Restaurant chains are short of staff to carry dishes. They need an enclosed delivery robot that takes covered orders from the kitchen to the tables, opens for the guest by itself, and brings used dishes back. Staff set the table number on a screen. Guests should see the food inside. The robot works indoors among chairs, children and wet floors, is wiped down daily, and must catch spilled soup before it reaches anything electrical. It must notice people and chair legs before it meets them, and feel a touch from any side.

It charges at the chain's existing dock. This has two level contacts, one above the other, 22 mm apart and centred 140 mm above the floor, with an infrared beacon at 212 mm.

| Need | Target or limit |
|---|---|
| Volume | 200 a year |
| Payload | four levels of 10 kg, 40 kg in all |
| Largest item, any level | 350 mm across, 140 mm high |
| Size, doors shut | 600 wide, 650 deep, 1,450 mm high at most |
| Turning on the spot | within 850 mm |
| Empty mass | 75 kg at most |
| Speed, loaded | at least 1 m/s |
| Floor | 5 degree ramps; 10 mm sills from rest |
| Power lost on a ramp | must not run away |
| Running time | 8 hours per charge |
| Supply | 25.6 V battery; dock gives 29.2 V, 8 A |
| Spill caught | 2 litres |
| Door force on a hand | 20 N at most |
| Push at the roof, empty | 50 N without falling over |
| Emergency stop | controlled, to IEC 60204-1 |
| Cost | 5,000 euros each to build; 40,000 euros for all tooling |

---

**What the ramp and the payload ask**

I budget 60 kg empty, but my sum of the pieces comes to 68 kg, so I use 68 kg for the loads. Full, that is 108 kg, or 1,060 N. A 5 degree ramp takes 1,060 × 0.087 = 92 N. Rolling at 2% adds 21 N, so the wheels must push with 113 N. With 130 mm wheels that is 113 / 2 × 0.065 = 3.7 N m each.

**A tower that turns about its middle**

Two driven wheels stand on the centre line, with a caster near each corner. The widest corner of the cabinet lies 248 mm out and 280 mm forward, so the robot turns within 2 × 374 = 748 mm. With the driven axle at the rear casters, 205 mm back, the same corner would sweep 1,090 mm, and the limit is 850.

The base holds battery, drives and computer. The cabinet stands above it on a narrower waist, and two lidars there, one at the front and one at the back, look out through a 12 mm slit that is open all round, just under the cabinet. One alone, with its 270 degree view, would leave 90 degrees behind unseen. The waist's posts mask a little of each view; only a patch on either side, about 90 to 220 mm off the cabinet, is hidden from both.

**Grip that grows with the load**

Six wheels on a rigid frame would leave the driven ones hanging over a dip. Sprung drive wheels keep one force: set to the 260 N that suits the empty robot, they would need a friction of 113 / 260 = 0.43 on the ramp when full.

Instead, a rocker on each side carries a drive wheel 95 mm behind its pivot and a front caster 110 mm ahead. The drive wheels then carry an estimated 260 N empty and 400 N full, and the ramp needs 113 / 400 = 0.28. Rubber buffers end the swing at 4 degrees, which is 95 × tan 4° = 6.6 mm at the wheel.

Both rockers turn in plain bushes on one 16 mm stainless shaft. Each loads it with about 410 N, centred 34 mm outside its stand because the wheel sits further out: 14 N m, or 35 MPa.

**Motors in the wheels**

A geared motor would take room inboard, where the driver and battery sit. A brushless hub motor gives 5 N m rated and 10 N m peak without gears, against the 3.7 N m needed. At 176 rpm it runs 1.2 m/s. Its fixed hollow axle lets the lead out, and a screwed jaw on the axle's flat takes the torque, so the motor drops out downward. Two sealed ball bearings, 6903 and 6001, share about 200 N per wheel at rest.

The price is that there is no holding brake. When power goes, relays short the windings.

**Steel below, aluminium above**

The chassis is one 6 mm steel plate, thick enough to tap for M6. If all 1,060 N came down midway between pivots and rear casters, its weakest section would see about 75 MPa. A 5 mm aluminium deck above it, with every hole filled or covered, roofs the electrics together with the base lid. Four 20 mm posts carry the cabinet's 6 mm aluminium floor, and four extruded uprights join floor and ceiling.

**Four levels that wash**

Three levels are 5 mm toughened glass, 450 × 489 mm, lying loose on moulded holders. Ten kilograms in the middle, with the glass's own weight, gives about 7 MPa taken as a beam, of the 120 MPa that toughened glass bears, so there is ample room for the higher stress near the corners. Glass lets guests see in and washes clean, but costs 8 kg. The fourth level is a seamless formed tray: 4.3 × 5.2 × 0.11 dm holds about 2.5 litres. Eaves on the walls lead drips into it. The lowest opening is 151 mm high over the tray's rim, the others at least 169.

**Doors that give way**

A motor on the hinge itself would need the least linkage. But the hinge lies 8 mm behind the front face, and the gearbox is 40 mm wide, so it would stick out. The gearmotors therefore sit in the roof bay and turn the hinges through crank, link and lever.

A leaf with its rails weighs about 1.2 kg. Starting it and holding it on a ramp takes about 0.2 N m. The 3 N m motor works through a slip hub set to 1 N m, which passes at least 1 × 0.33 = 0.33 N m to the hinge, at the open end. The worm holds the door until the hub slips. At the leaf's edge the hub limits the force to 1 × 0.67 / 0.231 = 2.9 N. Set to 5 N m, it would still keep that edge to 14.5 N, but within 5 × 0.67 / 20 = 0.17 m of the hinge a hand would feel more than 20 N. One steel tube joins the upper and lower rail, so the foot of the door closes with its head.

**Seeing first, feeling second**

Two lidars and two depth cameras must slow the robot. Bumpers front and rear slide 8 mm, and their switches open after 1.5 mm, so a broken lead also reads as a hit. Eight millimetres cannot absorb a stop from full speed: at rated torque the wheels brake with 2 × 5 / 0.065 = 154 N, and 108 kg needs 0.84 s and 0.51 m. Down a 5 degree ramp the slope takes 92 N of that, and the stop takes up to 108 × 1.2 / (154 − 92) = 2.1 s and 1.3 m, rolling resistance left out. A timer therefore cuts the drive supply only after 2.5 s; 1.4 s would do on the level, but not there. Braking at peak torque would lift the rear casters, so the driver brakes at the rated value. The 6.5 mm left once a switch opens can stop it only from √(2 × 154 / 108 × 0.0065) = 0.14 m/s on the level, so the sensors must slow it below that before any touch; from how far off has to be worked out.

**Covers without large moulds**

At 200 a year, a mould for a shell of 480 × 564 mm would take most of the tooling money. The base shell, waist and cabinet skin are ABS sheet, cut flat and bent hot round forms, which asks for single curves and one butt seam or opening. The end frames, base lid and drip tray are thermoformed, which asks for draft and rounded edges. Brackets are laser cut and bent, most round parts turned, rockers milled. Only the screen pod, the tyres and the twelve shelf holders are moulded.

**Power and cables**

The battery stores 25.6 × 25 = 640 Wh. Electronics and lights draw about 41 W, and driving half the time adds about 21 W. Both motors at peak take 2 × 12.4 = 24.8 A, under the 30 A fuse. The dock's contacts meet two brass strips on the back panel. Three leads join base and cabinet at sealed couplers in the deck, and two of them rise inside the right wall.

Motors, driver, computers, sensors, display, bearings, casters, slip hubs and glass are bought.

**Assembly and service**

Chassis, shaft and rockers come first, then motors, casters, electrics and deck. The base cover drops over them, and bumpers, battery and back panel follow. The cabinet is built apart and bolted to the posts with four M8 screws. Later, the back panel opens the way to battery, fuses and computer, and with the drip tray out a hand reaches the couplers through the floor.

**Check against the brief**

What must change below is not yet in the model that follows; all of it holds up its release.

- Volume: not shown. The processes need little tooling, but the hours per robot at 200 a year have to be worked out.
- Payload: to be tested with 10 kg on each level; chassis, shaft and glass have room by calculation, the two steels at 75 of 235 MPa and 35 of about 190.
- Items: met, 151 mm high over the tray's rim and 426 mm between the eaves.
- Size: met, 520 × 585 × 1,307 mm. Open doors widen it to 568.
- Turning: met, 748 mm.
- Mass: to be weighed. My estimate of 68 kg leaves 7 kg for all that must be added below.
- Speed: met, 1.2 m/s.
- Ramp: met on torque, 3.7 of 5 N m; grip to be tested.
- Sills: missed. From rest and full, I expect 2 mm at rated torque and 8 mm at peak; 10 mm needs a run-up. The casters must grow beyond 65 × 10 / 8 = 81 mm, how far has to be worked out from the grip; this lifts the chassis and, to keep them off the bumpers' posts and brackets, lengthens the base within the 65 mm of depth left. The drive wheels themselves need a friction of √(65² − 55²) / 55 = 0.63 on the sill, to be tested on a wet floor.
- Power lost on a ramp: missed. It will creep at an estimated 0.15 m/s, to be tested, and does so after an emergency stop too. Spring-applied brakes on the drive wheels must close once the windings have slowed it, and hold 92 / 2 × 0.065 = 3 N m each; their room has to be worked out.
- Running time: to be tested; I expect about 10 hours. The brakes asked for above may draw 640 / 8 − 41 − 21 = 18 W at most.
- Supply and dock: met in voltage, with eight LiFePO4 cells at 3.2 V, charged at 8 × 3.65 = 29.2 V; in current, 8 A through a 10 A fuse; and in height, with strips at 129 and 151 mm and the sensor at 212. The strips lie 10.5 mm behind the bumper's face, so the reach of the dock's contacts is to be tested.
- Spill: met only at rest on a level floor with no dishes in the tray, 2.5 litres. A deeper tray must catch 2 litres on ramps, in stops and among dishes; its depth, to be worked out, lifts the shelves.
- Door force: met at the leaf's edge, 2.9 N; missed within 1 × 0.67 / 20 = 34 mm of the hinge, where the shorter lever gives more than 20 N. A soft guard must keep hands out there; its shape and place have to be worked out, for on the leaf itself it would press just as hard. Whether the doors open on a ramp, with 0.33 N m against about 0.2, and stay shut in a stop is to be tested.
- Roof push: to be tested. The rear casters lift at about 46 N; the rockers then meet their buffers and the front casters take over.
- Emergency stop: designed as stop category 1; to be tested on the level and, with a full load, down a 5 degree ramp, where the stop takes up to 2.1 s by calculation and the timer waits 2.5 s. By the wheel loads at rest, this needs a friction of 154 / 400 = 0.39 full and 154 / 260 = 0.59 empty; the speed allowed on wet floors has to be worked out from the grip they give.
- Touch from any side: missed. A purely sideways touch is not felt, nor one above the bumpers. Pressure-sensitive edges must follow the sides of the base and run round the cabinet under the doors, with a gap for the lower camera's view, within the 80 mm of width left. How they pass the seams of the cabinet's frames, which come off, and where their leads go in has to be worked out.
- Noticing people and chair legs first: to be tested all round, also with a chair leg in the patch on either side that the posts hide from both lidars. The 360 − 270 = 90 degrees behind the front lidar lie within the rear one's 270.
- Guests see the food: met, through clear tinted doors and rear pane.
- Wet floors and wiping: not shown. The bare power board stands 6 mm from an open wheel notch, so splash guards have to be worked out, and the plastics tested with the chain's cleaners.
- Table number and opening by itself: display and door drives are in the model; their software has yet to be written.
- Cost: not costed; pieces, assembly and tooling must be priced before release. Sheet covers, laser-cut plates and few moulds serve it.

design.py (build123d, millimetres) builds the pieces and their assembly, and ends with product, the parts list, where each made piece names the folder of its shop programs. Its other words: bodies: what moves as one, the first standing still; joins: how the copies of a body hold; joints: a tree, each at 0 in the pose drawn; stops: copies that meet at the end of a range; loops: pins that close a linkage; rolls: how it runs on the floor; springs: their two ends; cables: drawn only; order: each copy with the way it comes from, and how far; show: about six seconds of the product at work; along: threaded on before the wire is fixed; carries: the load of its use; yearly: how many are made in a year; spec: the ratings, loads, sizes and flows of such a product; drives: what moves each axis; tools: tool points with their payload. Part 1 of 4:

FILE: design.py
"""Enclosed restaurant delivery robot. The doors face -y; left and right are as seen from the front."""

from math import acos, atan2, cos, degrees, hypot, radians, sin, tan

from build123d import *


# Cabinet
CAB_W, CAB_D, CAB_H, CAB_R = 520, 552, 870, 58
CAB_Z0 = 298
CAB_Z1, CAB_MID = CAB_Z0 + CAB_H, CAB_Z0 + CAB_H / 2
BEVEL_W, BEVEL_D = 12, 16
BEVEL = degrees(atan2(BEVEL_W, BEVEL_D))
BEVEL_R = 6  # the hot sheet rounds over the tool's edge
SKIN_T, SEAM = 3, 0.2
FACE_Y, SKIN_Y = CAB_D / 2, CAB_D / 2 - BEVEL_D
FACE_W, FACE_R = CAB_W - 2 * BEVEL_W, CAB_R - BEVEL_W
PANE_T = 4
DOOR_W, DOOR_H, DOOR_Z0, DOOR_GAP = 244, 700, 379, 1
DOOR_Z1 = DOOR_Z0 + DOOR_H
SLOT_L, SLOT_W, SLOT_Z = 610, 72, 730
BEZEL_T, BEZEL_RIM, BEZEL_SLOPE = 6, 16, 5
LIGHT_LAP, STRIP_L, STRIP_T = 6, 520, 2
SHELF_W, SHELF_T, SHELF_Z, SHELF_PITCH = 450, 5, 545.5, 177
EDGE_H, EDGE_D, EDGE_T = 7.5, 6, 1
SHELF_LEVELS = [SHELF_Z + k * SHELF_PITCH for k in range(3)]

# Cabinet frame
FLOOR_Z, FLOOR_T, CEILING_T = 377, 6, 4
FLOOR_WINDOW, FLOOR_WINDOW_R, FLOOR_PITCH = 110, 15, 130
UPRIGHT_W, UPRIGHT_D, UPRIGHT_L, UPRIGHT_Y = 16, 20, 705, 238
UPRIGHT_FLANGE, UPRIGHT_WEB, UPRIGHT_CORE, UPRIGHT_TAP, UPRIGHT_NOSE = 2.5, 9, 4.2, 16, 2
CEILING_Z = FLOOR_Z + UPRIGHT_L
BAY_Z = CEILING_Z + CEILING_T
PLATE_X, PLATE_Y, TONGUE_X = CAB_W / 2 - SKIN_T - SEAM, SKIN_Y - 2, 242
UPRIGHT_X = PLATE_X - UPRIGHT_W / 2
LINER_T = 2
LINER_X = PLATE_X - UPRIGHT_W - LINER_T
LINER_Y0, WEB_Y = UPRIGHT_Y + UPRIGHT_D / 2, FACE_Y - SKIN_T
HOLDER_H, HOLDER_T, HOLDER_PITCH, HOLDER_LIP, HOLDER_LIP_H, HOLDER_DRAFT = 32, 3, 24, 2.2, 4, 1
LEDGE_T, LEDGE_LAP, SHELF_PLAY = 3, 8, 0.5
GUSSET_T, GUSSET_X, GUSSET_H, GUSSET_L = 2, 7, 14, LINER_X - HOLDER_T - SHELF_W / 2 - SHELF_PLAY
SHELF_D, EDGE_L = 2 * (LINER_Y0 - 3.5), SHELF_W - 2 * LEDGE_LAP - 1
DRIP_W, DRIP_D, DRIP_H, DRIP_R, DRIP_T, DRIP_EDGE, DRIP_DRAFT, DRIP_Y = 436, 528, 13.5, 20, 2.1, 5, 5, 6  # formed from 2.5 sheet
EAVE_L, EAVE_T, EAVE_LAP, EAVE_PLAY, EAVE_H, EAVE_SLOPE, EAVE_UPSTAND = 520, 1.5, 5, 1, 17, 20, 12
DOORWAY_W, DOORWAY_Z0, DOORWAY_Z1 = 498, 360, 1112
REAR_LAP, REAR_ACCESS = 8, 8
LAP_W, LAP_T, LAP_PLAY, LAP_LAND, LAP_L, JAMB_L = 25, 4, 0.3, 0.4, 400, 696
PILLAR_D, PILLAR_L, PILLAR_TAP = 10, CAB_Z1 - SKIN_T - BAY_Z, 13
ROOF_RIB_X, ROOF_RIB_Y, ROOF_RIB_L, ROOF_RIB_FLANGE, ROOF_RIB_SCREW = 74, 60, 350, 18, (10, 150)
ROOF_RIB_WINDOW, ROOF_RIB_PITCH = (95, 48, 10), 115
DRAIN_D, DRAIN_AT = 8, (150, 234)
STOP_D, STOP_HOLE, STOP_AT = 22, 22.5, (-175, 0)
BRACKET_T, STEEL_R = 1.5, 1.5
FASCIA_L, FASCIA_H, FASCIA_FOOT, FASCIA_X, FASCIA_SCREW_H, FASCIA_SCREW_Y = 60, 48, 33, 130, 38, 250
CAMERA_L, CAMERA_H, CAMERA_PITCH, CAMERA_TILT, CAMERA_MOUNT_W, CAMERA_SCREW_X = 90, 25, 45, 30, 60, 15
LOWER_CAMERA = {"y": -259, "lean": -CAMERA_TILT, "rise": 26, "foot": 40, "screw": 32}  # hangs under the floor; sees the ground from 235 ahead of the bumper
UPPER_CAMERA = {"y": -228, "lean": CAMERA_TILT, "rise": 36, "foot": 28, "screw": 18}
CAMERA_WINDOW_W, CAMERA_WINDOW_H, CAMERA_WINDOW_Z0 = 104, 814, 318

# Door drive
PIVOT_X, PIVOT_Y = 232, -268
RAIL_D, RAIL_H, RAIL_L, RAIL_HEEL, RAIL_MITRE, LEAF_CHAMFER = 16, 20, 243, 13.5, 20, 3
HINGE_D, HINGE_WALL, HINGE_L, HINGE_Z0, HINGE_SEAT, HINGE_PIN, HINGE_PIN_L = 10, 1.5, 740, 370, 10.2, 3, 14
LEVER, LEVER_SHUT, CRANK_L, LINK_L, DOOR_SWING = 24, 48, 36, 100, 100
DOOR_STOP_Y = RAIL_D / 2 + 5.05  # the head of an M6 screw meets the rail when shut, and its heel when open
LEVER_W, LEVER_T, CRANK_T, CRANK_HUB, CRANK_END, LINK_T, LINK_W, LINK_EYE = 15, 8, 6, 34, 14, 3, 15, 8
SLIP_D, SLIP_SEAT, SLIP_THREAD, SLIP_FLANGE, SLIP_NUT, SLIP_SCREW_Z = 30, 21, 20, 11, 14, 14  # a stock slip hub of 30 x 31
GEAR_X, GEAR_Y = 130, -215
GEAR_HOLES = [(x, y) for x in (-14, 14) for y in (-9, 31)]
GEAR_SHAFT, GEAR_FLAT, GEAR_REACH, GEAR_PILOT = 8, 3, 25, 13
MOUNT_W, MOUNT_D, MOUNT_H, MOUNT_T, MOUNT_Y, MOUNT_FOOT, MOUNT_SCREW, MOUNT_TONGUE = 76, 56, 40, 2, 15, 56, (49, 18), (56, 41)
PIN_D, PIVOT_BORE, PIVOT_SEAT, PIVOT_PRESS, PIVOT_FLANGE, PIVOT_FLANGE_T = 6, 10.3, 12, 0.08, 14, 2
LINKAGE_Z, GEAR_Z = BAY_Z + 2 + SLIP_NUT, BAY_Z + MOUNT_H
CRANK_TOP = LINKAGE_Z + CRANK_T
RAIL_LEVELS = [DOOR_Z0 + RAIL_H / 2, DOOR_Z1 - RAIL_H / 2]
HINGE_PINS = [*RAIL_LEVELS, CRANK_TOP - LEVER_T / 2]
EYE_D, EYE_L, EYE_GAP, EYE_HOLE = 8, 22, 0.8, 8.3  # short M8 x 1 inductive switches, of doors and bumpers

# Screen pod
POD_W, POD_L, POD_T, POD_R, POD_LEAN = 262, 197, 28, 16, 45
POD_Y, POD_D, POD_FLARE, POD_COVE, POD_RIM, POD_LIP = -248, 126, 8, 10, 2, 4.5
POD_TOE, POD_DRAFT = 1, 1  # a land at the foot of the face, and draft
VIEW_W, VIEW_H, VIEW_S = 204, 134, 100
SCREEN_BEZEL_T, BEZEL_GAP = 2, 0.3
POD_WALL, POD_HEEL, POD_ROUND, PANEL_RIM, PANEL_T = 3.5, 4, 1.2, 9, 6.5
POD_KNEE_R = 2  # where the back wall meets the overhang
POD_SQUARE, POD_MID, POD_CABLE = 75, 70, 25
POD_HOLES = [(x * POD_SQUARE / 2, POD_MID + y * POD_SQUARE / 2) for x in (-1, 1) for y in (-1, 1)]
SPEAKER_D, SPEAKER_X, SPEAKER_Z = 40, 85, 42
MIC_S, MIC_PITCH, ANTENNA_X = 167, 20, 87
INTERFACE_S, INTERFACE_PITCH, INTERFACE_RISE = 110, (92, 52), 4
DISPLAY_HOLES, SPACER_L = [(100, 156), (-100, 156)], POD_T - POD_WALL - SCREEN_BEZEL_T - PANEL_T

# Base covers
BASE_W, BASE_D, BASE_R = 480, 564, 60
BASE_Z0, BASE_Z1, SHELL_T, SHELL_BEVEL = 28, 238, 4, 2.5
SHELL_REST, SHELL_REST_Y = (40, 15, 6), 130
LID_Z, LID_T, LID_R, LID_SKIRT, LID_DRAFT = 249, 3, 5, 19, 3
LID_OPENING, LID_SCREW = (350, 400, 15), (186, 160)
WAIST_W, WAIST_D, WAIST_R, WAIST_T = 400, 456, 25, 3
SCAN_SLIT = 12  # the lidars look out right under the cabinet
CAP_D, CAP_Z, CAP_GAP, CAP_GROOVE = 112, 97, 1, (68, 3, 1.5)
CAP_FLANGE, FLANGE_T = 122, 2
LENS_X, LENS_Z, LENS_H, LENS_R, LENS_ARC = 142, 84.5, 31, 4, 45
LAMP_X, LAMP_PITCH, LAMP_RISE, LAMP_BOARD = 162, 28, 8, (38, 30)
BUMPER_Z0, BUMPER_H, BUMPER_T, BUMPER_END, BUMPER_END_R = 25, 38, 8, 177, 6
BUMPER_Z = BUMPER_Z0 + BUMPER_H / 2

# Back of the base
BACK_W, BACK_Z0, BACK_GAP = 320, BUMPER_Z0 + BUMPER_H + 2, 0.5
BACK_STRIP, BACK_SCREW = (30, 150, 4), (8, 62)
CONTACT_L, CONTACT_W, CONTACT_T, CONTACT_X, CONTACT_Z, CONTACT_PITCH = 90, 14, 4, 32, 140, 22
CONTACT_BLOCK, CONTACT_PLAY, LUG_T, LUG_L = (110, 50, 6), 0.5, 0.8, 16
CONTACT_HOLES = [(x, z * CONTACT_PITCH / 2) for z in (-1, 1) for x in (-CONTACT_X, CONTACT_X)]
SLEEVE_BORE, SLEEVE_D, SLEEVE_HOLE, SLEEVE_L = 4.3, 6, 6.3, CONTACT_BLOCK[2] + 0.5  # proud of the block, so that the terminals clamp only metal
SWITCH_X, SWITCH_Z, SWITCH_D, SOCKET_X, SOCKET_Z, SOCKET_D, DOCK_EYE_Z, DOCK_EYE_D = 120, 205, 20, 120, 165, 16, 212, 12
BACK_PROUD = 2  # all that stands on the back panel stays behind the pressed bumper

# Chassis
CHASSIS_W, CHASSIS_D, CHASSIS_R, CHASSIS_T, CHASSIS_Z = BASE_W - 2 * SHELL_T - 1, 520, 40, 6, 84
CHASSIS_TOP = CHASSIS_Z + CHASSIS_T
EDGE_BREAK = 0.3  # on the cut edges of the chassis plate and of the bumpers' carriers and ribs, which a hand meets under the base; not drawn
DECK_W, DECK_D, DECK_R, DECK_T = 400, 450, 30, 5
DECK_TOP = LID_Z - LID_T
DECK_Z = DECK_TOP - DECK_T
STANDOFF_D, STANDOFF_L, STANDOFF_TAP = 12, DECK_Z - CHASSIS_TOP, 15
STANDOFFS = [(s * x, y) for x, y in ((98, 125), (85, -185)) for s in (1, -1)]
POST_D, POST_L, POST_TAP, POST_X, POST_Y = 20, FLOOR_Z - FLOOR_T - DECK_TOP, 20, 160, 100
CASTER_X, CASTER_Y, CASTER_D, CASTER_TRAIL, CASTER_HOLE = 147, 205, 65, 20, (33, 26)
CASTER_PLATE = (84, 70, 4)
BATTERY, BATTERY_Y, BATTERY_WINDOW = (170, 220, 110), 125, (130, 140)
TRAY_X, TRAY_Y, TRAY_H, TRAY_END_W, TRAY_LUG, TRAY_SCREW = 87, 112, 34, 80, (26, 40), (63, 123)
CLAMP_W, CLAMP_Y, CLAMP_FOOT, CLAMP_SCREW, PAD_L, PAD_T, PAD_FREE, PAD_R = 40, 60, 108, (100, 11), 110, 4, 6, 4
COMPUTER, COMPUTER_X, COMPUTER_Y, COMPUTER_SCREW = (150, 100, 38), -156, 166, (81, 35)
DRIVER, DRIVER_Y, DRIVER_SCREW, DRIVER_WINDOW, CASE_FLANGE_T = (150, 97, 31), -38, (70, 38), (100, 70), 3
PCB_T, PCB_RISE, PCB_EDGE = 1.6, 10, 5
POWER_BOARD, POWER_BOARD_AT, BRAKE_BOARD, BRAKE_BOARD_AT = (160, 110), (172, 161), (90, 60), (0, -148)
CABINET_BOARD, CABINET_BOARD_AT = (110, 80), (0, 185)
LIDAR_Y, LIDAR_H, LIDAR_SCREW, LIDAR_PORT = -165, 51, 23, 22
GROMMET_HOLE, CHASSIS_GROMMETS = 14, [(68, -140), (99, 158)]
MOTOR_GROMMET_HOLE, MOTOR_GROMMETS = 30, [(97, -48), (-97, -48)]
TRUNK_AT, DATA_AT, USB_AT = COUPLERS = [(FLOOR_PITCH / 2 + x, -20) for x in (35, 0, -35)]
WALL_RUNS, TIE_LEVELS, WALL_NOTCH, LIGHT_LEAD_Y = (150, 182), (520, 940), 13, SLOT_W / 2 + LIGHT_LAP + STRIP_T / 2
POWER_PLUGS = {"battery": (-63, -43), "drive": (-63, 43), "dock": (-21, 49), "charger": (-9, 49), "switch": (15, 49), "trunk": (46, 48),
               "computer": (-24, -48), "lidar": (-9, -48), "can": (12, -48), "lamps": (25, -48), "rear": (40, -48), "front": (58, -48), "eye": (73, 18),
               "brake": (73, -22), "gauge": (73, -2)}
BRAKE_PLUGS = {"right": (23, 21), "left": (-23, 21), "coils": (0, -18)}
CABINET_PLUGS = {"trunk": (20, 33), "right light": (48, 8), "left light": (-48, 8), "right motor": (30, -33), "left motor": (-30, -33),
                 "right ends": (10, -33), "left ends": (-10, -33), "screen": (-22, 33), "stop": (-4, 33)}

# Bumper slides
CARRIER_T, CARRIER_GAP, CARRIER_END, RIB_W, RIB_T, BUMPER_TRAVEL = 2, 0.5, 212, 15, 4, 8
CARRIER_Y = BASE_D / 2 + CARRIER_GAP
GUIDE_W, GUIDE_T, GUIDE_Y, GUIDE_D, GUIDE_Z0, GUIDE_SCREW_X = 172, 3, 234, 48, 32, 76
BUMPER_PIN_X, BUMPER_PIN_D, BUMPER_STOP_D, BUMPER_SPIGOT, GUIDE_HOLE, GUIDE_SLOT = 70, 8, 12, 6, 8.3, 14
BUMPER_EYE_X, BUMPER_LEAD_RISE = 44, 20
BUMPER_ROOM = CARRIER_Y - GUIDE_Y - GUIDE_D / 2
PIN_TAIL, PIN_TAIL_L, WASHER_T, YOKE_W, YOKE_T = 6, 14, 1.6, 16, 3
BUMPER_SPRING = {"wire": 1, "outer": 15.5, "active_coils": 4, "free_length": 34, "fitted_length": BUMPER_ROOM}
BUMPER_POST_D, BUMPER_POST_L, BUMPER_POST_TAP = 16, 27, 13
POST_OFFSET = (BASE_R + CARRIER_GAP - RIB_W - BUMPER_POST_D / 2 - 0.1) * cos(radians(45))

# Suspension. A rocker on each side shares its load between drive wheel and front caster; the rear casters are fixed.
# With 68 to 108 kg the drive wheels carry 260 to 400 N, and all casters stay down at the rated 154 N of thrust or braking.
TRACK, WHEEL_D = 380, 130
ROCKER_X, ROCKER_Y, ROCKER_Z, ROCKER_SWING = CASTER_X, -95, 130, 4
ROCKER_T, ROCKER_LEG, ROCKER_FOOT, ROCKER_BOSS, ROCKER_TAIL, ROCKER_NOSE = 24, 44, 60, 21, 116, 108
ROCKER_R, ROCKER_SLOT, ROCKER_TAP = 8, 17.05, 12
JAW_W, JAW_T, JAW_GAP, JAW_SCREW, SHOE_SCREW = 20, 10, 0.5, 15, 18
BUFFER_D, BUFFER_H, BUFFER_ARM = 20, 10, 40
BEAM_Z = CHASSIS_TOP + BUFFER_H + (BUFFER_ARM + BUFFER_D / 2) * tan(radians(ROCKER_SWING))
BUSH_BORE, BUSH_D, BUSH_L, BUSH_FLANGE, BUSH_FLANGE_T, ROCKER_PLAY = 16, 18, 12, 24, 1, 0.3  # ISO 3547 flanged bush 16 x 18 x 12
BUSH_PRESS = 0.04  # plain bushes are sold so much over their seats
ROCKER_REACH = ROCKER_T / 2 + BUSH_FLANGE_T + ROCKER_PLAY
SHAFT_D, SHAFT_L, SHAFT_TAP, SHAFT_WASHER_T = BUSH_BORE - 0.04, 2 * (ROCKER_X + ROCKER_REACH), 18, 2
STAND_W, STAND_T, STAND_SCREW = 40, 16, 12
STAND_X = ROCKER_X - ROCKER_REACH - STAND_T / 2
WHEEL_NOTCH, LEG_NOTCH, SHOE_WINDOW = (160, 150), (131, 62), (90, 82)

# Hub motor, measured outward from the middle of the tyre
TYRE_W, TYRE_R = 44, 5
HUB_D, HUB_LIP, HUB_BORE, HUB_STEP, HUB_FLOOR, HUB_WALL, HUB_BOSS, HUB_NOSE = 114, 118, 100, 92, 20, 25, 40, 31
ROTOR_L, ROTOR_BORE, STATOR_D, STATOR_L, STATOR_RECESS, POLES, SLOTS = 30, 90, 89, 26, 26.5, 20, 18
COVER_T, COVER_SPIGOT, COVER_BOSS, COVER_NOSE, COVER_PCD, COVER_SCREWS, COVER_TAP = 4, 4, 44, -30, 107, 6, 8
COVER_FACE = COVER_SPIGOT - TYRE_W / 2
RING_GROOVE_D, RING_GROOVE_W = 98.4, 1.5
BEARING_PRESS, JOURNAL_PLAY, STATOR_PRESS, END_PLAY = 0.02, 0.01, 0.03, 0.2  # the turning outer rings are pressed; the inner rings slide on g6 seats
INNER_BEARING, OUTER_BEARING, SEAL = (17, 30, 7), (12, 28, 8), (17, 25, 4)  # ISO 15 sizes 6903 and 6001; lip seal
AXLE_END, AXLE_BORE, AXLE_BORE_L, AXLE_COLLAR, STATOR_SEAT, STATOR_STOP = -55, 8, 47, 21, 18, -7
AXLE_FLAT, AXLE_FLAT_L, SEAL_GRIP = 7, JAW_W + 0.3, 0.3
LEAD_D, CORE_D, JACKET_Z, LEAD_WINDOW, LEAD_Z = 6, 2.2, -24, (9, 7), -12.5
KEY_W, KEYWAY_W, KEY_L, KEY_DEPTH, KEY_Z = 6, 5.98, 16, 3.5, 4  # DIN 6885 A 6 x 6 in a P9 keyway
ROCKER_MID = ROCKER_X - TRACK / 2

CLEAR = {3: 3.4, 4: 4.5, 5: 5.5, 6: 6.6, 8: 9}  # ISO 273 clearance holes
SUNK = 2.24  # ISO 10642 head, in screw diameters
UP, DOWN, RIGHT, LEFT, BACK, FRONT = (0, 0, 1), (0, 0, -1), (1, 0, 0), (-1, 0, 0), (0, 1, 0), (0, -1, 0)
ON = (Align.CENTER, Align.CENTER, Align.MIN)
UNDER = (Align.CENTER, Align.CENTER, Align.MAX)


def four(x, y, about=(0, 0)):
    return [(about[0] + i * x, about[1] + j * y) for j in (-1, 1) for i in (1, -1)]


def at(x, y, z, way=UP, across=None):
    """The place whose z axis points this way."""
    return Location(Plane((x, y, z), across or (BACK if way in (LEFT, RIGHT) else RIGHT), way))


def on(points, z, way=UP):
    return [at(x, y, z, way) for x, y in points]


def corners(size, about=(0, 0)):
    """The screw holes of a circuit board."""
    return four(size[0] / 2 - PCB_EDGE, size[1] / 2 - PCB_EDGE, about)


def lever_pin(swing):
    """Where the right door's lever meets its link with the door open by this angle."""
    return PIVOT_X + LEVER * cos(radians(LEVER_SHUT + swing)), PIVOT_Y + LEVER * sin(radians(LEVER_SHUT + swing))


def elbow(swing):
    """Where the right crank meets its link with the door open by this angle."""
    x, y = lever_pin(swing)[0] - GEAR_X, lever_pin(swing)[1] - GEAR_Y
    turn = atan2(y, x) - acos((x * x + y * y + CRANK_L**2 - LINK_L**2) / (2 * hypot(x, y) * CRANK_L))
    return GEAR_X + CRANK_L * cos(turn), GEAR_Y + CRANK_L * sin(turn)


def camera_face(mount):
    """The face of a camera's bracket; the foot lies on z = 0 behind the knee."""
    lean = radians(mount["lean"])
    return Plane((0, -mount["rise"] * sin(lean), mount["rise"] * cos(lean)), RIGHT, (0, -cos(lean), -sin(lean)))


def camera_screws(mount):
    return [(s * CAMERA_SCREW_X, mount["y"] + mount["screw"]) for s in (1, -1)]


# Hole patterns that two pieces share
CASTERS, POSTS = four(CASTER_X, CASTER_Y), four(POST_X, POST_Y)
CASTER_HOLES = [p for c in CASTERS for p in four(*CASTER_HOLE, c)]
REAR_CASTER_HOLES, SHOE_HOLES = [(x, y) for x, y in CASTER_HOLES if y > 0], [(0, -SHOE_SCREW), (0, SHOE_SCREW)]
STANDS, STAND_HOLES = [(STAND_X, ROCKER_Y), (-STAND_X, ROCKER_Y)], four(STAND_X, STAND_SCREW, (0, ROCKER_Y))
BUFFERS = four(ROCKER_X, BUFFER_ARM, (0, ROCKER_Y))
BUMPER_POSTS = four(BASE_W / 2 - BASE_R + POST_OFFSET, BASE_D / 2 - BASE_R - BUMPER_TRAVEL + POST_OFFSET)
GUIDE_HOLES, CLAMP_HOLES = four(GUIDE_SCREW_X, GUIDE_Y), four(*CLAMP_SCREW, (0, CLAMP_Y))
TRAY_HOLES = [(s * TRAY_SCREW[0], BATTERY_Y + TRAY_SCREW[1]) for s in (1, -1)]
COMPUTER_HOLES, DRIVER_HOLES = four(*COMPUTER_SCREW[::-1], (COMPUTER_X, COMPUTER_Y)), four(*DRIVER_SCREW, (0, DRIVER_Y))
POWER_HOLES = corners(POWER_BOARD) + [(0, s * (POWER_BOARD[1] / 2 - PCB_EDGE)) for s in (1, -1)]
SPACER_HOLES = [(POWER_BOARD_AT[0] + y, POWER_BOARD_AT[1] - x) for x, y in POWER_HOLES] + corners(BRAKE_BOARD, BRAKE_BOARD_AT)
LIDARS = [(0, LIDAR_Y), (0, -LIDAR_Y)]  # each stands in the other's blind quarter
LID_HOLES, LIDAR_HOLES = four(*LID_SCREW), [p for place in LIDARS for p in four(LIDAR_SCREW, LIDAR_SCREW, place)]
UPRIGHTS, FASCIA_HOLES = four(UPRIGHT_X, UPRIGHT_Y), four(FASCIA_X, FASCIA_SCREW_Y)
PIVOTS = [(PIVOT_X, PIVOT_Y), (-PIVOT_X, PIVOT_Y)]
DOOR_STOPS = [(s * (PIVOT_X - DOOR_STOP_Y * tan(radians(DOOR_SWING / 2))), PIVOT_Y + DOOR_STOP_Y) for s in (1, -1)]
GEARS = [(GEAR_X, GEAR_Y), (-GEAR_X, GEAR_Y)]
GEAR_SCREWS = [(gx + x, gy + y) for gx, gy in GEARS for x, y in GEAR_HOLES]
MOUNT_HOLES = [p for x, y in GEARS for p in four(*MOUNT_SCREW, (x, y + MOUNT_Y))]
MOUNT_EYES = [(s * (elbow(0)[0] - GEAR_X), elbow(0)[1] - GEAR_Y) for s in (1, -1)]  # over the crank's pin, shut and open
DOOR_EYES = [(gx + x, gy + y) for gx, gy in GEARS for x, y in MOUNT_EYES]
ROOF_RIB_HOLES = four(ROOF_RIB_X - ROOF_RIB_SCREW[0], ROOF_RIB_SCREW[1], (0, ROOF_RIB_Y))
ROOF_HOLES = [(x, POD_Y + y) for x, y in POD_HOLES]
CABINET_BOARD_HOLES = corners(CABINET_BOARD, CABINET_BOARD_AT)
HOLDER_LEVELS = [z - (SHELF_T + LEDGE_T) / 2 + (GUSSET_L + SHELF_PLAY) * tan(radians(HOLDER_DRAFT)) for z in SHELF_LEVELS]
HOLDER_HOLES = [z + s * HOLDER_PITCH / 2 - FLOOR_Z for z in HOLDER_LEVELS for s in (-1, 1)]
FRAME_HOLES = [(x, z - CAB_MID) for z in (FLOOR_Z - FLOOR_T - FASCIA_SCREW_H, BAY_Z + FASCIA_SCREW_H) for x in (FASCIA_X, -FASCIA_X)]
BACK_HOLES = four(BACK_W / 2 - BACK_SCREW[0], BACK_SCREW[1])
COVER_HOLES = [(COVER_PCD / 2 * cos(a := radians(360 * k / COVER_SCREWS)), COVER_PCD / 2 * sin(a)) for k in range(COVER_SCREWS)]
POD_FACE = Plane((0, 0, 0), RIGHT, (0, -cos(radians(POD_LEAN)), sin(radians(POD_LEAN))))


# ---------------------------------------------------------------- shared features

def circles(*patterns):
    """Round holes; each pattern is a diameter and its centres."""
    for d, centres in patterns:
        with Locations(*centres):
            Circle(d / 2, mode=Mode.SUBTRACT)


def strip(points, t, r):
    """The section of sheet t thick, bent to inside radius r along this middle line."""
    with BuildSketch(mode=Mode.PRIVATE) as section:
        with BuildLine() as middle:
            FilletPolyline(*points, radius=r + t / 2)
        trace(middle.line, line_width=t)
    return section.sketch


def hoop(w, d, r, t):
    """A rounded rectangle with a wall t thick."""
    with BuildSketch(mode=Mode.PRIVATE) as section:
        RectangleRounded(w, d, r)
        RectangleRounded(w - 2 * t, d - 2 * t, r - t, mode=Mode.SUBTRACT)
    return section.sketch


def turned(profile):
    """A round piece from its (diameter, z) corners."""
    with BuildPart(mode=Mode.PRIVATE) as piece:
        with BuildSketch(Plane.XZ) as half:
            Polygon(*[(d / 2, z) for d, z in profile], align=None)
        revolve(half.sketch, axis=Axis.Z)
    return piece.part


def ring(bore, d, h):
    with BuildPart() as piece:
        Cylinder(d / 2, h, align=ON)
        Hole(bore / 2)
    return piece.part


def pillar(d, length, thread, depth):
    """A round bar that is tapped at both ends."""
    with BuildPart(mode=Mode.PRIVATE) as piece:
        Cylinder(d / 2, length, align=ON)
        chamfer(piece.edges().filter_by(GeomType.CIRCLE), 0.5)
        with Locations(Plane.XY.offset(length), Plane(z_dir=DOWN, origin=(0, 0, 0))):
            Hole(thread / 2, depth)
    return piece.part


# ---------------------------------------------------------------- chassis

def make_chassis_plate():
    with BuildPart() as plate:
        with BuildSketch():
            RectangleRounded(CHASSIS_W, CHASSIS_D, CHASSIS_R)
            for x, length in (WHEEL_NOTCH, LEG_NOTCH):
                with Locations((CHASSIS_W / 2, 0), (-CHASSIS_W / 2, 0)):
                    RectangleRounded(CHASSIS_W - 2 * x, length, 5, mode=Mode.SUBTRACT)
            for size, centres in ((SHOE_WINDOW, CASTERS[:2]), (BATTERY_WINDOW, [(0, BATTERY_Y)]), (DRIVER_WINDOW, [(0, DRIVER_Y)])):
                with Locations(*centres):
                    RectangleRounded(*size, 8, mode=Mode.SUBTRACT)
            circles((6, REAR_CASTER_HOLES + BUFFERS), (5, TRAY_HOLES + GUIDE_HOLES), (4, CLAMP_HOLES + COMPUTER_HOLES + DRIVER_HOLES), (3, SPACER_HOLES),
                    (CLEAR[6], STANDOFFS + STAND_HOLES), (GROMMET_HOLE, CHASSIS_GROMMETS), (MOTOR_GROMMET_HOLE, MOTOR_GROMMETS))
        extrude(amount=CHASSIS_T)
        with Locations(*on(BUMPER_POSTS, CHASSIS_T)):
            CounterSinkHole(CLEAR[6] / 2, 6 * SUNK / 2, counter_sink_angle=90)
    return plate.part


def make_deck_plate():
    """It roofs the battery and the boards: every hole in it is filled."""
    with BuildPart() as plate:
        with BuildSketch():
            RectangleRounded(DECK_W, DECK_D, DECK_R)
            circles((4, LID_HOLES), (CLEAR[8], POSTS), (CLEAR[6], STANDOFFS + STANDS), (CLEAR[3], LIDAR_HOLES),
                    (LIDAR_PORT, LIDARS), (SOCKET_D + 0.3, COUPLERS))
        extrude(amount=DECK_T)
    return plate.part


def make_deck_standoff():
    with BuildPart() as standoff:
        add(pillar(STANDOFF_D, STANDOFF_L, 6, STANDOFF_TAP))
    return standoff.part


def make_waist_post():
    with BuildPart() as post:
        add(pillar(POST_D, POST_L, 8, POST_TAP))
    return post.part


def make_roof_pillar():
    with BuildPart() as post:
        add(pillar(PILLAR_D, PILLAR_L, 4, PILLAR_TAP))
    return post.part


def make_battery_pad():
    with BuildPart() as pad:
        with BuildSketch():
            RectangleRounded(PAD_L, CLAMP_W - 4, PAD_R)
        extrude(amount=-PAD_FREE)
    return pad.part


def make_battery_tray():
    """A sled: with the screws of its two lugs out, it slides from under the clamp and through the back of the base."""
    t = BRACKET_T
    x, y, relief = TRAY_X - t / 2, TRAY_Y - t / 2, 6
    with BuildPart() as tray:
        with BuildSketch(Plane.XZ):
            add(strip([(-x, TRAY_H), (-x, t / 2), (x, t / 2), (x, TRAY_H)], t, STEEL_R))
        extrude(amount=TRAY_Y - relief, both=True)
        with BuildSketch(Plane.YZ):
            add(strip([(-y, TRAY_H), (-y, t / 2), (y, t / 2), (y, TRAY_H)], t, STEEL_R))
        extrude(amount=TRAY_END_W / 2, both=True)
        with BuildSketch():
            with Locations((0, TRAY_Y)), GridLocations(2 * TRAY_SCREW[0], 1, 2, 1):
                RectangleRounded(*TRAY_LUG, 5)
            circles((CLEAR[5], [(x, y - BATTERY_Y) for x, y in TRAY_HOLES]))
        extrude(amount=t)
    return tray.part


CLAMP_H = BRACKET_T + BATTERY[2] + PAD_T


def make_battery_clamp():
    t = BRACKET_T
    x, top = TRAY_X + 0.5 + t / 2, CLAMP_H + t / 2
    with BuildPart() as clamp:
        with BuildSketch(Plane.XZ):
            add(strip([(-CLAMP_FOOT, t / 2), (-x, t / 2), (-x, top), (x, top), (x, t / 2), (CLAMP_FOOT, t / 2)], t, STEEL_R))
        extrude(amount=CLAMP_W / 2, both=True)
        with Locations(*four(*CLAMP_SCREW)):
            Hole(CLEAR[4] / 2)
    return clamp.part


def bare_board(size, holes, d):
    with BuildPart() as board:
        with BuildSketch():
            RectangleRounded(*size, 2)
            circles((d, holes))
        extrude(amount=PCB_T)
    return board.part


def make_power_board():
    return bare_board(POWER_BOARD, POWER_HOLES, 3.2)


def make_brake_board():
    return bare_board(BRAKE_BOARD, corners(BRAKE_BOARD), 3.2)


def make_cabinet_board():
    return bare_board(CABINET_BOARD, corners(CABINET_BOARD), 3.2)


def make_lamp_board():
    return bare_board(LAMP_BOARD, [(-LAMP_PITCH / 2, 0), (LAMP_PITCH / 2, 0)], 2.7)


# ---------------------------------------------------------------- suspension and hub motor

def make_rocker_stand():
    """It holds the rockers' shaft and carries the deck."""
    with BuildPart() as stand:
        Box(STAND_T, STAND_W, STANDOFF_L, align=ON)
        with Locations(at(STAND_T / 2, 0, ROCKER_Z - CHASSIS_TOP, RIGHT)):
            Hole(BUSH_BORE / 2)
        with Locations(at(0, -STAND_W / 2, ROCKER_Z - CHASSIS_TOP, FRONT)):
            Hole(3, STAND_W / 2)
        with Locations(at(0, 0, STANDOFF_L), *on([(0, STAND_SCREW), (0, -STAND_SCREW)], 0, DOWN)):
            Hole(3, STANDOFF_TAP)
    return stand.part


def make_rocker_shaft():
    with BuildPart() as shaft:
        Cylinder(SHAFT_D / 2, SHAFT_L)
        with Locations(at(0, 0, SHAFT_L / 2), at(0, 0, -SHAFT_L / 2, DOWN)):
            Hole(4, SHAFT_TAP)
    return shaft.part


def make_rocker():
    """The axle runs along z through the origin, and drops out of the slot; x runs to the back, and y is up."""
    leg, foot, heel, toe = ROCKER_LEG / 2, JAW_GAP - AXLE_FLAT, ROCKER_FOOT / 2 - CASTER_Y, -ROCKER_FOOT / 2 - CASTER_Y
    sole, beam, pivot, tail, nose = (z - WHEEL_D / 2 for z in (CHASSIS_TOP, BEAM_Z, ROCKER_Z, ROCKER_TAIL, ROCKER_NOSE))
    with BuildPart() as rocker:
        with BuildSketch() as outline:
            Polygon((leg, foot), (leg, tail), (ROCKER_Y, pivot + ROCKER_BOSS), (toe, nose), (toe, sole), (heel, sole), (heel, beam), (-leg, beam), (-leg, foot), align=None)
            fillet(outline.vertices().sort_by(Axis.Y)[-1], ROCKER_BOSS)
            fillet([v for v in outline.vertices() if beam - 1 < v.Y < pivot], ROCKER_R)
            with Locations((0, -AXLE_FLAT)):
                SlotCenterToCenter(2 * AXLE_FLAT, ROCKER_SLOT, rotation=90, mode=Mode.SUBTRACT)
            chamfer(outline.vertices().group_by(Axis.Y)[0], 0.8)
        extrude(amount=ROCKER_T / 2, both=True)
        with Locations(at(ROCKER_Y, pivot, ROCKER_T / 2), at(ROCKER_Y, pivot, -ROCKER_T / 2, DOWN)):
            CounterSinkHole(BUSH_D / 2, BUSH_D / 2 + 0.5, ROCKER_T, 90)
        with Locations(*[at(s * JAW_SCREW, foot, 0, FRONT) for s in (1, -1)], *[at(y - CASTER_Y, sole, 0, FRONT) for x, y in SHOE_HOLES]):
            Hole(3, ROCKER_TAP)
    return rocker.part


def make_caster_shoe():
    """Screwed under the rocker's foot, it takes the front caster."""
    with BuildPart() as shoe:
        with BuildSketch():
            RectangleRounded(*CASTER_PLATE[:2], 8)
            circles((6, four(*CASTER_HOLE)))
        extrude(amount=CHASSIS_T)
        with Locations(*on(SHOE_HOLES, 0, DOWN)):
            CounterSinkHole(CLEAR[6] / 2, 6 * SUNK / 2, counter_sink_angle=90)
    return shoe.part


def make_axle_jaw():
    """Drawn up against the axle's flat, it takes the motor's torque."""
    with BuildPart() as jaw:
        Box(ROCKER_LEG, JAW_W, JAW_T)
        with Locations((JAW_SCREW, 0), (-JAW_SCREW, 0)):
            Hole(CLEAR[6] / 2)
    return jaw.part


PIVOT_BUSH = [(PIVOT_SEAT - 0.5, -CEILING_T), (PIVOT_SEAT + PIVOT_PRESS, 0.5 - CEILING_T), (PIVOT_SEAT + PIVOT_PRESS, 0), (PIVOT_FLANGE, 0),
              (PIVOT_FLANGE, PIVOT_FLANGE_T)]


def sleeve(outside, bore):
    with BuildPart() as piece:
        add(turned([(0, outside[0][1]), *outside, (0, outside[-1][1])]))
        Hole(bore / 2)
    return piece.part


def make_pivot_bush():
    return sleeve(PIVOT_BUSH, PIVOT_BORE)


def coil(spring):
    return ring(spring["outer"] - 2 * spring["wire"], spring["outer"], spring["fitted_length"])


def make_bumper_spring():
    return coil(BUMPER_SPRING)


AXLE_TIP, AXLE_SHOULDER = HUB_FLOOR + OUTER_BEARING[2], HUB_FLOOR - END_PLAY
AXLE_SHANK = INNER_BEARING[0] - 0.03
COVER_JOURNAL, STATOR_JOURNAL, HUB_JOURNAL = INNER_BEARING[0] - JOURNAL_PLAY, STATOR_SEAT + STATOR_PRESS, OUTER_BEARING[0] - JOURNAL_PLAY
AXLE = [(AXLE_SHANK - 2, AXLE_END), (AXLE_SHANK, AXLE_END + 1), (AXLE_SHANK, COVER_NOSE - 0.5), (COVER_JOURNAL, COVER_NOSE), (COVER_JOURNAL, COVER_FACE),
        (AXLE_COLLAR, COVER_FACE), (AXLE_COLLAR, STATOR_STOP), (STATOR_JOURNAL, STATOR_STOP), (STATOR_JOURNAL, AXLE_SHOULDER - 0.8), (STATOR_SEAT - 1.6, AXLE_SHOULDER),
        (HUB_JOURNAL, AXLE_SHOULDER), (HUB_JOURNAL, AXLE_TIP - 0.8), (OUTER_BEARING[0] - 1.6, AXLE_TIP)]


def make_axle():
    with BuildPart() as axle:
        add(turned([(0, AXLE_END), *AXLE, (0, AXLE_TIP)]))
        with Locations(Plane((0, 0, AXLE_END), RIGHT, DOWN)):
            Hole(AXLE_BORE / 2, AXLE_BORE_L)
        with Locations((AXLE_FLAT + 5, 0, ROCKER_MID)):
            Box(10, AXLE_COLLAR, AXLE_FLAT_L, mode=Mode.SUBTRACT)
        with BuildSketch(Plane((0, 0, LEAD_Z), UP, RIGHT)):  # the lead's jacket ends in the bore, and its sleeved cores curve out through this deburred window
            SlotOverall(*LEAD_WINDOW)
        extrude(amount=AXLE_COLLAR, mode=Mode.SUBTRACT)
        with BuildSketch(Plane((STATOR_SEAT / 2, 0, KEY_Z), UP, RIGHT)):
            SlotOverall(KEY_L, KEYWAY_W)
        extrude(amount=-KEY_DEPTH, mode=Mode.SUBTRACT)
    return axle.part


HUB_SEAT_D, COVER_SEAT_D = OUTER_BEARING[1] - BEARING_PRESS, INNER_BEARING[1] - BEARING_PRESS
HUB_OUTSIDE = [(HUB_D - 1, -TYRE_W / 2), (HUB_D, 0.5 - TYRE_W / 2), (HUB_D, TYRE_W / 2), (HUB_LIP, TYRE_W / 2), (HUB_LIP, HUB_WALL - 0.5), (HUB_LIP - 1, HUB_WALL),
               (HUB_BOSS + 12, HUB_WALL), (HUB_BOSS, HUB_NOSE)]
HUB_INSIDE = [(HUB_BORE + 1, -TYRE_W / 2), (HUB_BORE, 1 - TYRE_W / 2), (HUB_BORE, ROTOR_L / 2), (HUB_STEP, ROTOR_L / 2), (HUB_STEP, HUB_FLOOR),
              (OUTER_BEARING[1] + 1, HUB_FLOOR), (HUB_SEAT_D, HUB_FLOOR + 0.5), (HUB_SEAT_D, AXLE_TIP), (22, AXLE_TIP), (22, AXLE_TIP + 1)]


def make_hub():
    with BuildPart() as hub:
        add(turned([*HUB_OUTSIDE, (0, HUB_NOSE), (0, AXLE_TIP + 1), *HUB_INSIDE[::-1]]))
        with Locations(*[Plane((x, y, -TYRE_W / 2), RIGHT, DOWN) for x, y in COVER_HOLES]):
            Hole(1.5, COVER_TAP)
    return hub.part


COVER_BACK = -TYRE_W / 2 - COVER_T
COVER_SEAT = COVER_FACE - INNER_BEARING[2]
RING_Z = COVER_FACE - 2.25
COVER_OUTSIDE = [(COVER_BOSS - 8, COVER_NOSE), (COVER_BOSS, COVER_BACK), (HUB_LIP - 1, COVER_BACK), (HUB_LIP, COVER_BACK + 0.5), (HUB_LIP, -TYRE_W / 2),
                 (HUB_BORE - 0.04, -TYRE_W / 2), (HUB_BORE - 0.04, COVER_FACE - 0.5), (HUB_BORE - 1.04, COVER_FACE)]
COVER_INSIDE = [(INNER_BEARING[1] + 1, COVER_FACE), (COVER_SEAT_D, COVER_FACE - 0.5), (COVER_SEAT_D, COVER_SEAT), (SEAL[1], COVER_SEAT), (SEAL[1], COVER_NOSE)]


def make_hub_cover():
    with BuildPart() as cover:
        add(turned(COVER_OUTSIDE + COVER_INSIDE))
        with BuildSketch(Plane.XY.offset(RING_Z)):
            Circle(HUB_BORE / 2 + 1)
            Circle(RING_GROOVE_D / 2, mode=Mode.SUBTRACT)
        extrude(amount=RING_GROOVE_W / 2, both=True, mode=Mode.SUBTRACT)
        with Locations(*COVER_HOLES):
            Hole(CLEAR[3] / 2)
    return cover.part


def make_tyre():
    with BuildPart() as tyre:
        Cylinder(WHEEL_D / 2, TYRE_W - 0.2)
        fillet(tyre.edges().filter_by(GeomType.CIRCLE), TYRE_R)
        Hole(HUB_D / 2 + 0.03)
    return tyre.part


# ---------------------------------------------------------------- bumpers

def make_bumper_bracket():
    t, y, low = GUIDE_T, GUIDE_D / 2 - GUIDE_T / 2, GUIDE_Z0 - CHASSIS_Z
    with BuildPart() as bracket:
        with BuildSketch(Plane.YZ):
            add(strip([(-y, low), (-y, -t / 2), (y, -t / 2), (y, low)], t, t))
        extrude(amount=GUIDE_W / 2, both=True)
        with Locations((GUIDE_SCREW_X, 0), (-GUIDE_SCREW_X, 0)):
            Hole(CLEAR[5] / 2)
        with BuildSketch(Plane((0, GUIDE_D / 2, BUMPER_Z - CHASSIS_Z), RIGHT, FRONT)):  # pins, the switches' leads, and the threads for the switches
            for d, x, z in ((GUIDE_HOLE, BUMPER_PIN_X, 0), (GUIDE_HOLE, BUMPER_EYE_X, BUMPER_LEAD_RISE), (EYE_D, BUMPER_EYE_X, 0)):
                with Locations((x, z), (-x, z)):
                    Circle(d / 2)
        extrude(amount=t, mode=Mode.SUBTRACT)
        with BuildSketch(Plane((0, -GUIDE_D / 2, BUMPER_Z - CHASSIS_Z), RIGHT, BACK)):  # slots let a hit on a corner swing the bumper
            with GridLocations(2 * BUMPER_PIN_X, 1, 2, 1):
                SlotOverall(GUIDE_SLOT, GUIDE_HOLE)
        extrude(amount=t, mode=Mode.SUBTRACT)
    return bracket.part


def bumper_line(off, end):
    """The front of the base and its two corners, this far outside the shell, ending this far before the axle."""
    x, y = BASE_W / 2 + off, BASE_D / 2 + off
    return [(-x, -end), (-x, -y), (x, -y), (x, -end)]


def make_bumper_carrier():
    with BuildPart() as carrier:
        with BuildSketch():
            add(strip(bumper_line(CARRIER_GAP + CARRIER_T / 2, CARRIER_END), CARRIER_T, BASE_R + CARRIER_GAP))
        extrude(amount=BUMPER_H / 2, both=True)
        with Locations(*[Plane((s * BUMPER_PIN_X, -CARRIER_Y, 0), RIGHT, BACK) for s in (1, -1)]):
            Hole((BUMPER_SPIGOT + 0.2) / 2, CARRIER_T)
    return carrier.part


def make_bumper_rib():
    with BuildPart() as rib:
        with BuildSketch():
            add(hoop(BASE_W + 2 * CARRIER_GAP, 2 * CARRIER_Y, BASE_R + CARRIER_GAP, RIB_W))
            with Locations((0, BASE_R - BASE_D / 2)):
                Rectangle(2 * BASE_W, BASE_D, align=(Align.CENTER, Align.MIN), mode=Mode.SUBTRACT)
        extrude(amount=RIB_T)
    return rib.part


def make_bumper_strip():
    off = CARRIER_GAP + CARRIER_T
    with BuildPart() as rubber:
        with BuildSketch():
            add(strip(bumper_line(off + BUMPER_T / 2, BUMPER_END), BUMPER_T, BASE_R + off))
        extrude(amount=BUMPER_H / 2, both=True)
        fillet(rubber.edges().group_by(Axis.Z)[-1].group_by(Axis.Y)[-1], BUMPER_END_R)
    return rubber.part


TAIL_Z = BUMPER_ROOM + GUIDE_D
BUMPER_PIN = [(BUMPER_SPIGOT, 0.5 - CARRIER_T), (BUMPER_SPIGOT, 0), (BUMPER_STOP_D, 0), (BUMPER_STOP_D, BUMPER_ROOM - BUMPER_TRAVEL),
              (BUMPER_PIN_D, BUMPER_ROOM - BUMPER_TRAVEL), (BUMPER_PIN_D, TAIL_Z), (PIN_TAIL, TAIL_Z), (PIN_TAIL, TAIL_Z + PIN_TAIL_L - 0.7),
              (PIN_TAIL - 1.4, TAIL_Z + PIN_TAIL_L)]


def make_bumper_pin():
    with BuildPart() as pin:
        add(turned([(0, BUMPER_PIN[0][1]), *BUMPER_PIN, (0, BUMPER_PIN[-1][1])]))
    return pin.part


def make_bumper_yoke():
    """Both switches see it at rest and lose it after 1.5 mm, so a broken lead reads as a hit."""
    with BuildPart() as yoke:
        with BuildSketch():
            SlotCenterToCenter(2 * BUMPER_PIN_X, YOKE_W)
            circles((CLEAR[PIN_TAIL], [(BUMPER_PIN_X, 0), (-BUMPER_PIN_X, 0)]))
        extrude(amount=YOKE_T)
    return yoke.part


def make_bumper_post():
    """It backs a corner of the bumper's rib at the end of the travel."""
    with BuildPart() as post:
        Cylinder(BUMPER_POST_D / 2, BUMPER_POST_L, align=UNDER)
        chamfer(post.edges().filter_by(GeomType.CIRCLE).sort_by(Axis.Z)[-1], 0.5)
        Hole(3, BUMPER_POST_TAP)
    return post.part


# ---------------------------------------------------------------- base covers

CORNER = (BASE_W / 2 - BASE_R, BASE_R - BASE_D / 2)

def lens_window(grow):
    """The room of the right lens, at its own height: square to the front wall at one end, to the corner at the other."""
    h, r = LENS_H + 2 * grow, LENS_R + grow
    length = CORNER[0] + BASE_R / 2 - LENS_X + grow
    with BuildPart(mode=Mode.PRIVATE) as window:
        with BuildSketch(Plane((LENS_X - grow + length / 2, CORNER[1], 0), RIGHT, FRONT)) as straight:
            RectangleRounded(length, h, r)
        extrude(straight.sketch, amount=BASE_R + 5)
        way = Vector(sin(radians(LENS_ARC)), -cos(radians(LENS_ARC)))
        with BuildSketch(Plane(Vector(*CORNER) + way * 30, Vector(-way.Y, way.X), way)) as curved:
            with Locations((grow - BASE_R / 4, 0)):
                RectangleRounded(BASE_R / 2, h, r)
        extrude(curved.sketch, amount=BASE_R - 25)
    return window.part


def shell_blank():
    """The shell as it is bent, at its height above the floor."""
    with BuildPart(mode=Mode.PRIVATE) as shell:
        with BuildSketch(Plane.XY.offset(BASE_Z0)):
            add(hoop(BASE_W, BASE_D, BASE_R, SHELL_T))
            with Locations((0, BASE_D / 2)):  # room for the back panel
                Rectangle(BACK_W, 4 * SHELL_T, mode=Mode.SUBTRACT)
        extrude(amount=BASE_Z1 - BASE_Z0)
        with Locations((0, BASE_D / 2), (0, -BASE_D / 2)):  # the bumpers slide in under the wall
            Box(BASE_W + 2, BASE_D - 2 * (CARRIER_END - BUMPER_TRAVEL - 4), BACK_Z0, align=ON, mode=Mode.SUBTRACT)
        with Locations(Plane((0, 0, CAP_Z), BACK, RIGHT)):
            Hole(CAP_D / 2)
        with Locations(Location((0, 0, LENS_Z)), Location((0, 0, LENS_Z), (0, 180, 0))):
            add(lens_window(0), mode=Mode.SUBTRACT)
    return shell.part


def shell_envelope():
    """The room of the shell, bevelled round its top."""
    with BuildPart(mode=Mode.PRIVATE) as envelope:
        with BuildSketch():
            RectangleRounded(BASE_W, BASE_D, BASE_R)
        extrude(amount=BASE_Z1)
        chamfer(envelope.edges().group_by(Axis.Z)[-1], SHELL_BEVEL)
    return envelope.part


def make_base_shell():
    with BuildPart() as shell:
        add(shell_blank())
        add(shell_envelope(), mode=Mode.INTERSECT)
    return shell.part


def make_shell_rest():
    """Cemented inside the shell, it stands on the chassis and sets the gap over the bumpers."""
    with BuildPart() as rest:
        with BuildSketch():
            RectangleRounded(*SHELL_REST[:2], 1)
        extrude(amount=SHELL_REST[2])
    return rest.part


def make_back_panel():
    """It opens the way to the battery, the fuses, the boards and the computer; the contacts lie flush in it, at the origin."""
    with BuildPart() as panel:
        with BuildSketch():
            with Locations((0, (BACK_Z0 + BASE_Z1) / 2 - CONTACT_Z)):
                RectangleRounded(BACK_W - 2 * BACK_GAP, BASE_Z1 - BACK_Z0, 1)
            with GridLocations(1, CONTACT_PITCH, 1, 2):
                SlotOverall(CONTACT_L + CONTACT_PLAY, CONTACT_W + CONTACT_PLAY, mode=Mode.SUBTRACT)
            circles((CLEAR[4], BACK_HOLES), (SOCKET_D + 0.3, [(SOCKET_X, SOCKET_Z - CONTACT_Z)]), (SWITCH_D + 0.2, [(SWITCH_X, SWITCH_Z - CONTACT_Z)]),
                    (DOCK_EYE_D + 0.3, [(0, DOCK_EYE_Z - CONTACT_Z)]))
        extrude(amount=SHELL_T)
    return panel.part


def make_panel_strip():
    with BuildPart() as nut_strip:
        with BuildSketch():
            RectangleRounded(*BACK_STRIP[:2], 3)
            circles((4, [(-BACK_SCREW[0], s * BACK_SCREW[1]) for s in (1, -1)]))
        extrude(amount=BACK_STRIP[2])
    return nut_strip.part


def pan_form(w, d, r, h, edge, draft, wall):
    """An upturned pan as a solid, this far under its outer face; its top is at z = 0."""
    with BuildPart(mode=Mode.PRIVATE) as form:
        with BuildSketch(Plane.XY.offset(-h)) as plan:
            RectangleRounded(w - 2 * wall, d - 2 * wall, r - wall)
        extrude(plan.sketch, amount=h - wall, taper=draft)
        fillet(form.faces().sort_by(Axis.Z)[-1].edges(), edge - wall)
    return form.part


def lid_form(wall):
    inset = SHELL_T + 0.1
    return pan_form(BASE_W - 2 * inset, BASE_D - 2 * inset, BASE_R - inset, LID_SKIRT, LID_R, LID_DRAFT, wall)


def make_base_lid():
    with BuildPart() as lid:
        add(lid_form(0))
        add(lid_form(LID_T), mode=Mode.SUBTRACT)
        with BuildSketch():
            RectangleRounded(*LID_OPENING)
            with Locations(*LID_HOLES):
                Circle(CLEAR[4] / 2)
        extrude(amount=-LID_T, mode=Mode.SUBTRACT)
    return lid.part


def make_waist_band():
    with BuildPart() as band:
        with BuildSketch():
            add(hoop(WAIST_W, WAIST_D, WAIST_R, WAIST_T))
            with Locations((0, WAIST_D / 2)):  # cemented butt seam
                Rectangle(SEAM, 4 * WAIST_T, mode=Mode.SUBTRACT)
        extrude(amount=CAB_Z0 - LID_Z - SCAN_SLIT)  # the lidars' slit stays open all round
    return band.part


def make_side_cap():
    with BuildPart() as cap:
        Cylinder(CAP_FLANGE / 2, FLANGE_T, align=UNDER)
        Cylinder(CAP_D / 2 - CAP_GAP, SHELL_T, align=ON)
        with BuildSketch(Plane.XY.offset(SHELL_T)):
            SlotOverall(*CAP_GROOVE[:2])
        extrude(amount=-CAP_GROOVE[2], mode=Mode.SUBTRACT)
    return cap.part


def make_corner_lens():
    with BuildPart() as lens:
        with BuildSketch():
            add(hoop(BASE_W, BASE_D, BASE_R, SHELL_T))
        extrude(amount=LENS_H, both=True)
        add(lens_window(-0.15), mode=Mode.INTERSECT)
        with BuildSketch(Plane((LAMP_X, SHELL_T - BASE_D / 2, 0), RIGHT, BACK)):  # bosses for the lamp board
            with GridLocations(LAMP_PITCH, 1, 2, 1):
                Circle(2.75)
                Circle(0.9, mode=Mode.SUBTRACT)
        extrude(amount=LAMP_RISE)
    return lens.part


def make_contact_strip():
    with BuildPart() as contact:
        with BuildSketch():
            SlotOverall(CONTACT_L, CONTACT_W)
        extrude(amount=CONTACT_T)
        with Locations((CONTACT_X, 0, CONTACT_T), (-CONTACT_X, 0, CONTACT_T)):
            CounterSinkHole(CLEAR[4] / 2, 4 * SUNK / 2, counter_sink_angle=90)
    return contact.part


def make_contact_block():
    with BuildPart() as block:
        with BuildSketch():
            RectangleRounded(*CONTACT_BLOCK[:2], 5)
            circles((CLEAR[4], CONTACT_HOLES[::2]), (SLEEVE_HOLE, CONTACT_HOLES[1::2]))
        extrude(amount=CONTACT_BLOCK[2])
    return block.part


# ---------------------------------------------------------------- cabinet frame

def plate_outline(notches):
    """Floor and ceiling: tongues reach into the two frames, and notches let cables into the walls."""
    with BuildSketch(mode=Mode.PRIVATE) as outline:
        RectangleRounded(2 * PLATE_X, 2 * PLATE_Y, 2)
        with Locations((0, (WEB_Y - FACE_Y + 0.5) / 2)):
            RectangleRounded(2 * TONGUE_X, WEB_Y + FACE_Y - 0.5, 2)
        for x, y, length in [(PLATE_X, sum(WALL_RUNS) / 2, 56), *notches]:
            with Locations((x, y)):
                RectangleRounded(2 * WALL_NOTCH + 4, length, 4, mode=Mode.SUBTRACT)
        circles((CLEAR[5], UPRIGHTS), (PIVOT_SEAT, PIVOTS))
    return outline.sketch


def make_floor_plate():
    with BuildPart() as plate:
        with BuildSketch():
            add(plate_outline([]))
            with GridLocations(FLOOR_PITCH, FLOOR_PITCH, 2, 3):
                RectangleRounded(FLOOR_WINDOW, FLOOR_WINDOW, FLOOR_WINDOW_R, mode=Mode.SUBTRACT)
            circles((4, camera_screws(LOWER_CAMERA)))
        extrude(amount=-FLOOR_T)
        for d, centres in ((8, POSTS), (4, FASCIA_HOLES)):
            with Locations(*centres):
                CounterSinkHole(CLEAR[d] / 2, d * SUNK / 2, counter_sink_angle=90)
    return plate.part


def make_ceiling_plate():
    with BuildPart() as plate:
        with BuildSketch():
            add(plate_outline([(s * PLATE_X, LIGHT_LEAD_Y, 14) for s in (1, -1)]))
            circles((CLEAR[6], DOOR_STOPS), (CLEAR[4], ROOF_HOLES), (4, MOUNT_HOLES + ROOF_RIB_HOLES + camera_screws(UPPER_CAMERA)), (4.2, CABINET_BOARD_HOLES))
        extrude(amount=CEILING_T)
        with Locations(*on(FASCIA_HOLES, 0, DOWN)):
            CounterSinkHole(CLEAR[4] / 2, 4 * SUNK / 2, counter_sink_angle=90)
    return plate.part


def drip_form(wall):
    return pan_form(DRIP_W, DRIP_D, DRIP_R, DRIP_H, DRIP_EDGE, DRIP_DRAFT, wall)


def make_drip_tray():
    """The lowest level: a seamless pan of 2.5 litres, which slides out between the open doors. Built upside down, as it is formed."""
    with BuildPart() as tray:
        add(drip_form(0))
        add(drip_form(DRIP_T), mode=Mode.SUBTRACT)
    return tray.part


def make_tray_guide():
    """Its leg guides the drip tray, and its eave leads what runs down the wall over the tray's rim. The wall is at y = 0."""
    t, leg, tip = EAVE_T, LINER_X - DRIP_W / 2 - EAVE_PLAY, LINER_X - DRIP_W / 2 + EAVE_LAP
    under = lambda y: EAVE_H + (tip - y) * tan(radians(EAVE_SLOPE))
    top = under(0) + EAVE_UPSTAND
    with BuildPart() as guide:
        with BuildSketch(Plane.YZ):
            Polygon((0, under(0)), (leg - t, under(leg - t)), (leg - t, 0), (leg, 0), (leg, under(leg)), (tip, EAVE_H), (tip, EAVE_H + t), (t, under(t) + t),
                    (t, top - t / 2), (0, top), align=None)
        extrude(amount=EAVE_L / 2, both=True)
    return guide.part


def make_roof_rib():
    t, h = BRACKET_T, PILLAR_L
    with BuildPart() as rib:
        with BuildSketch(Plane.XZ):
            add(strip([(-ROOF_RIB_FLANGE, t / 2), (0, t / 2), (0, h - t / 2), (ROOF_RIB_FLANGE, h - t / 2)], t, STEEL_R))
        extrude(amount=ROOF_RIB_L / 2, both=True)
        with BuildSketch(Plane.YZ):  # for the cables
            with Locations((0, h / 2)), GridLocations(ROOF_RIB_PITCH, 1, 3, 1):
                RectangleRounded(*ROOF_RIB_WINDOW)
        extrude(amount=t, both=True, mode=Mode.SUBTRACT)
        with Locations(*[(-ROOF_RIB_SCREW[0], s * ROOF_RIB_SCREW[1], t) for s in (1, -1)]):
            Hole(CLEAR[4] / 2, t)
    return rib.part
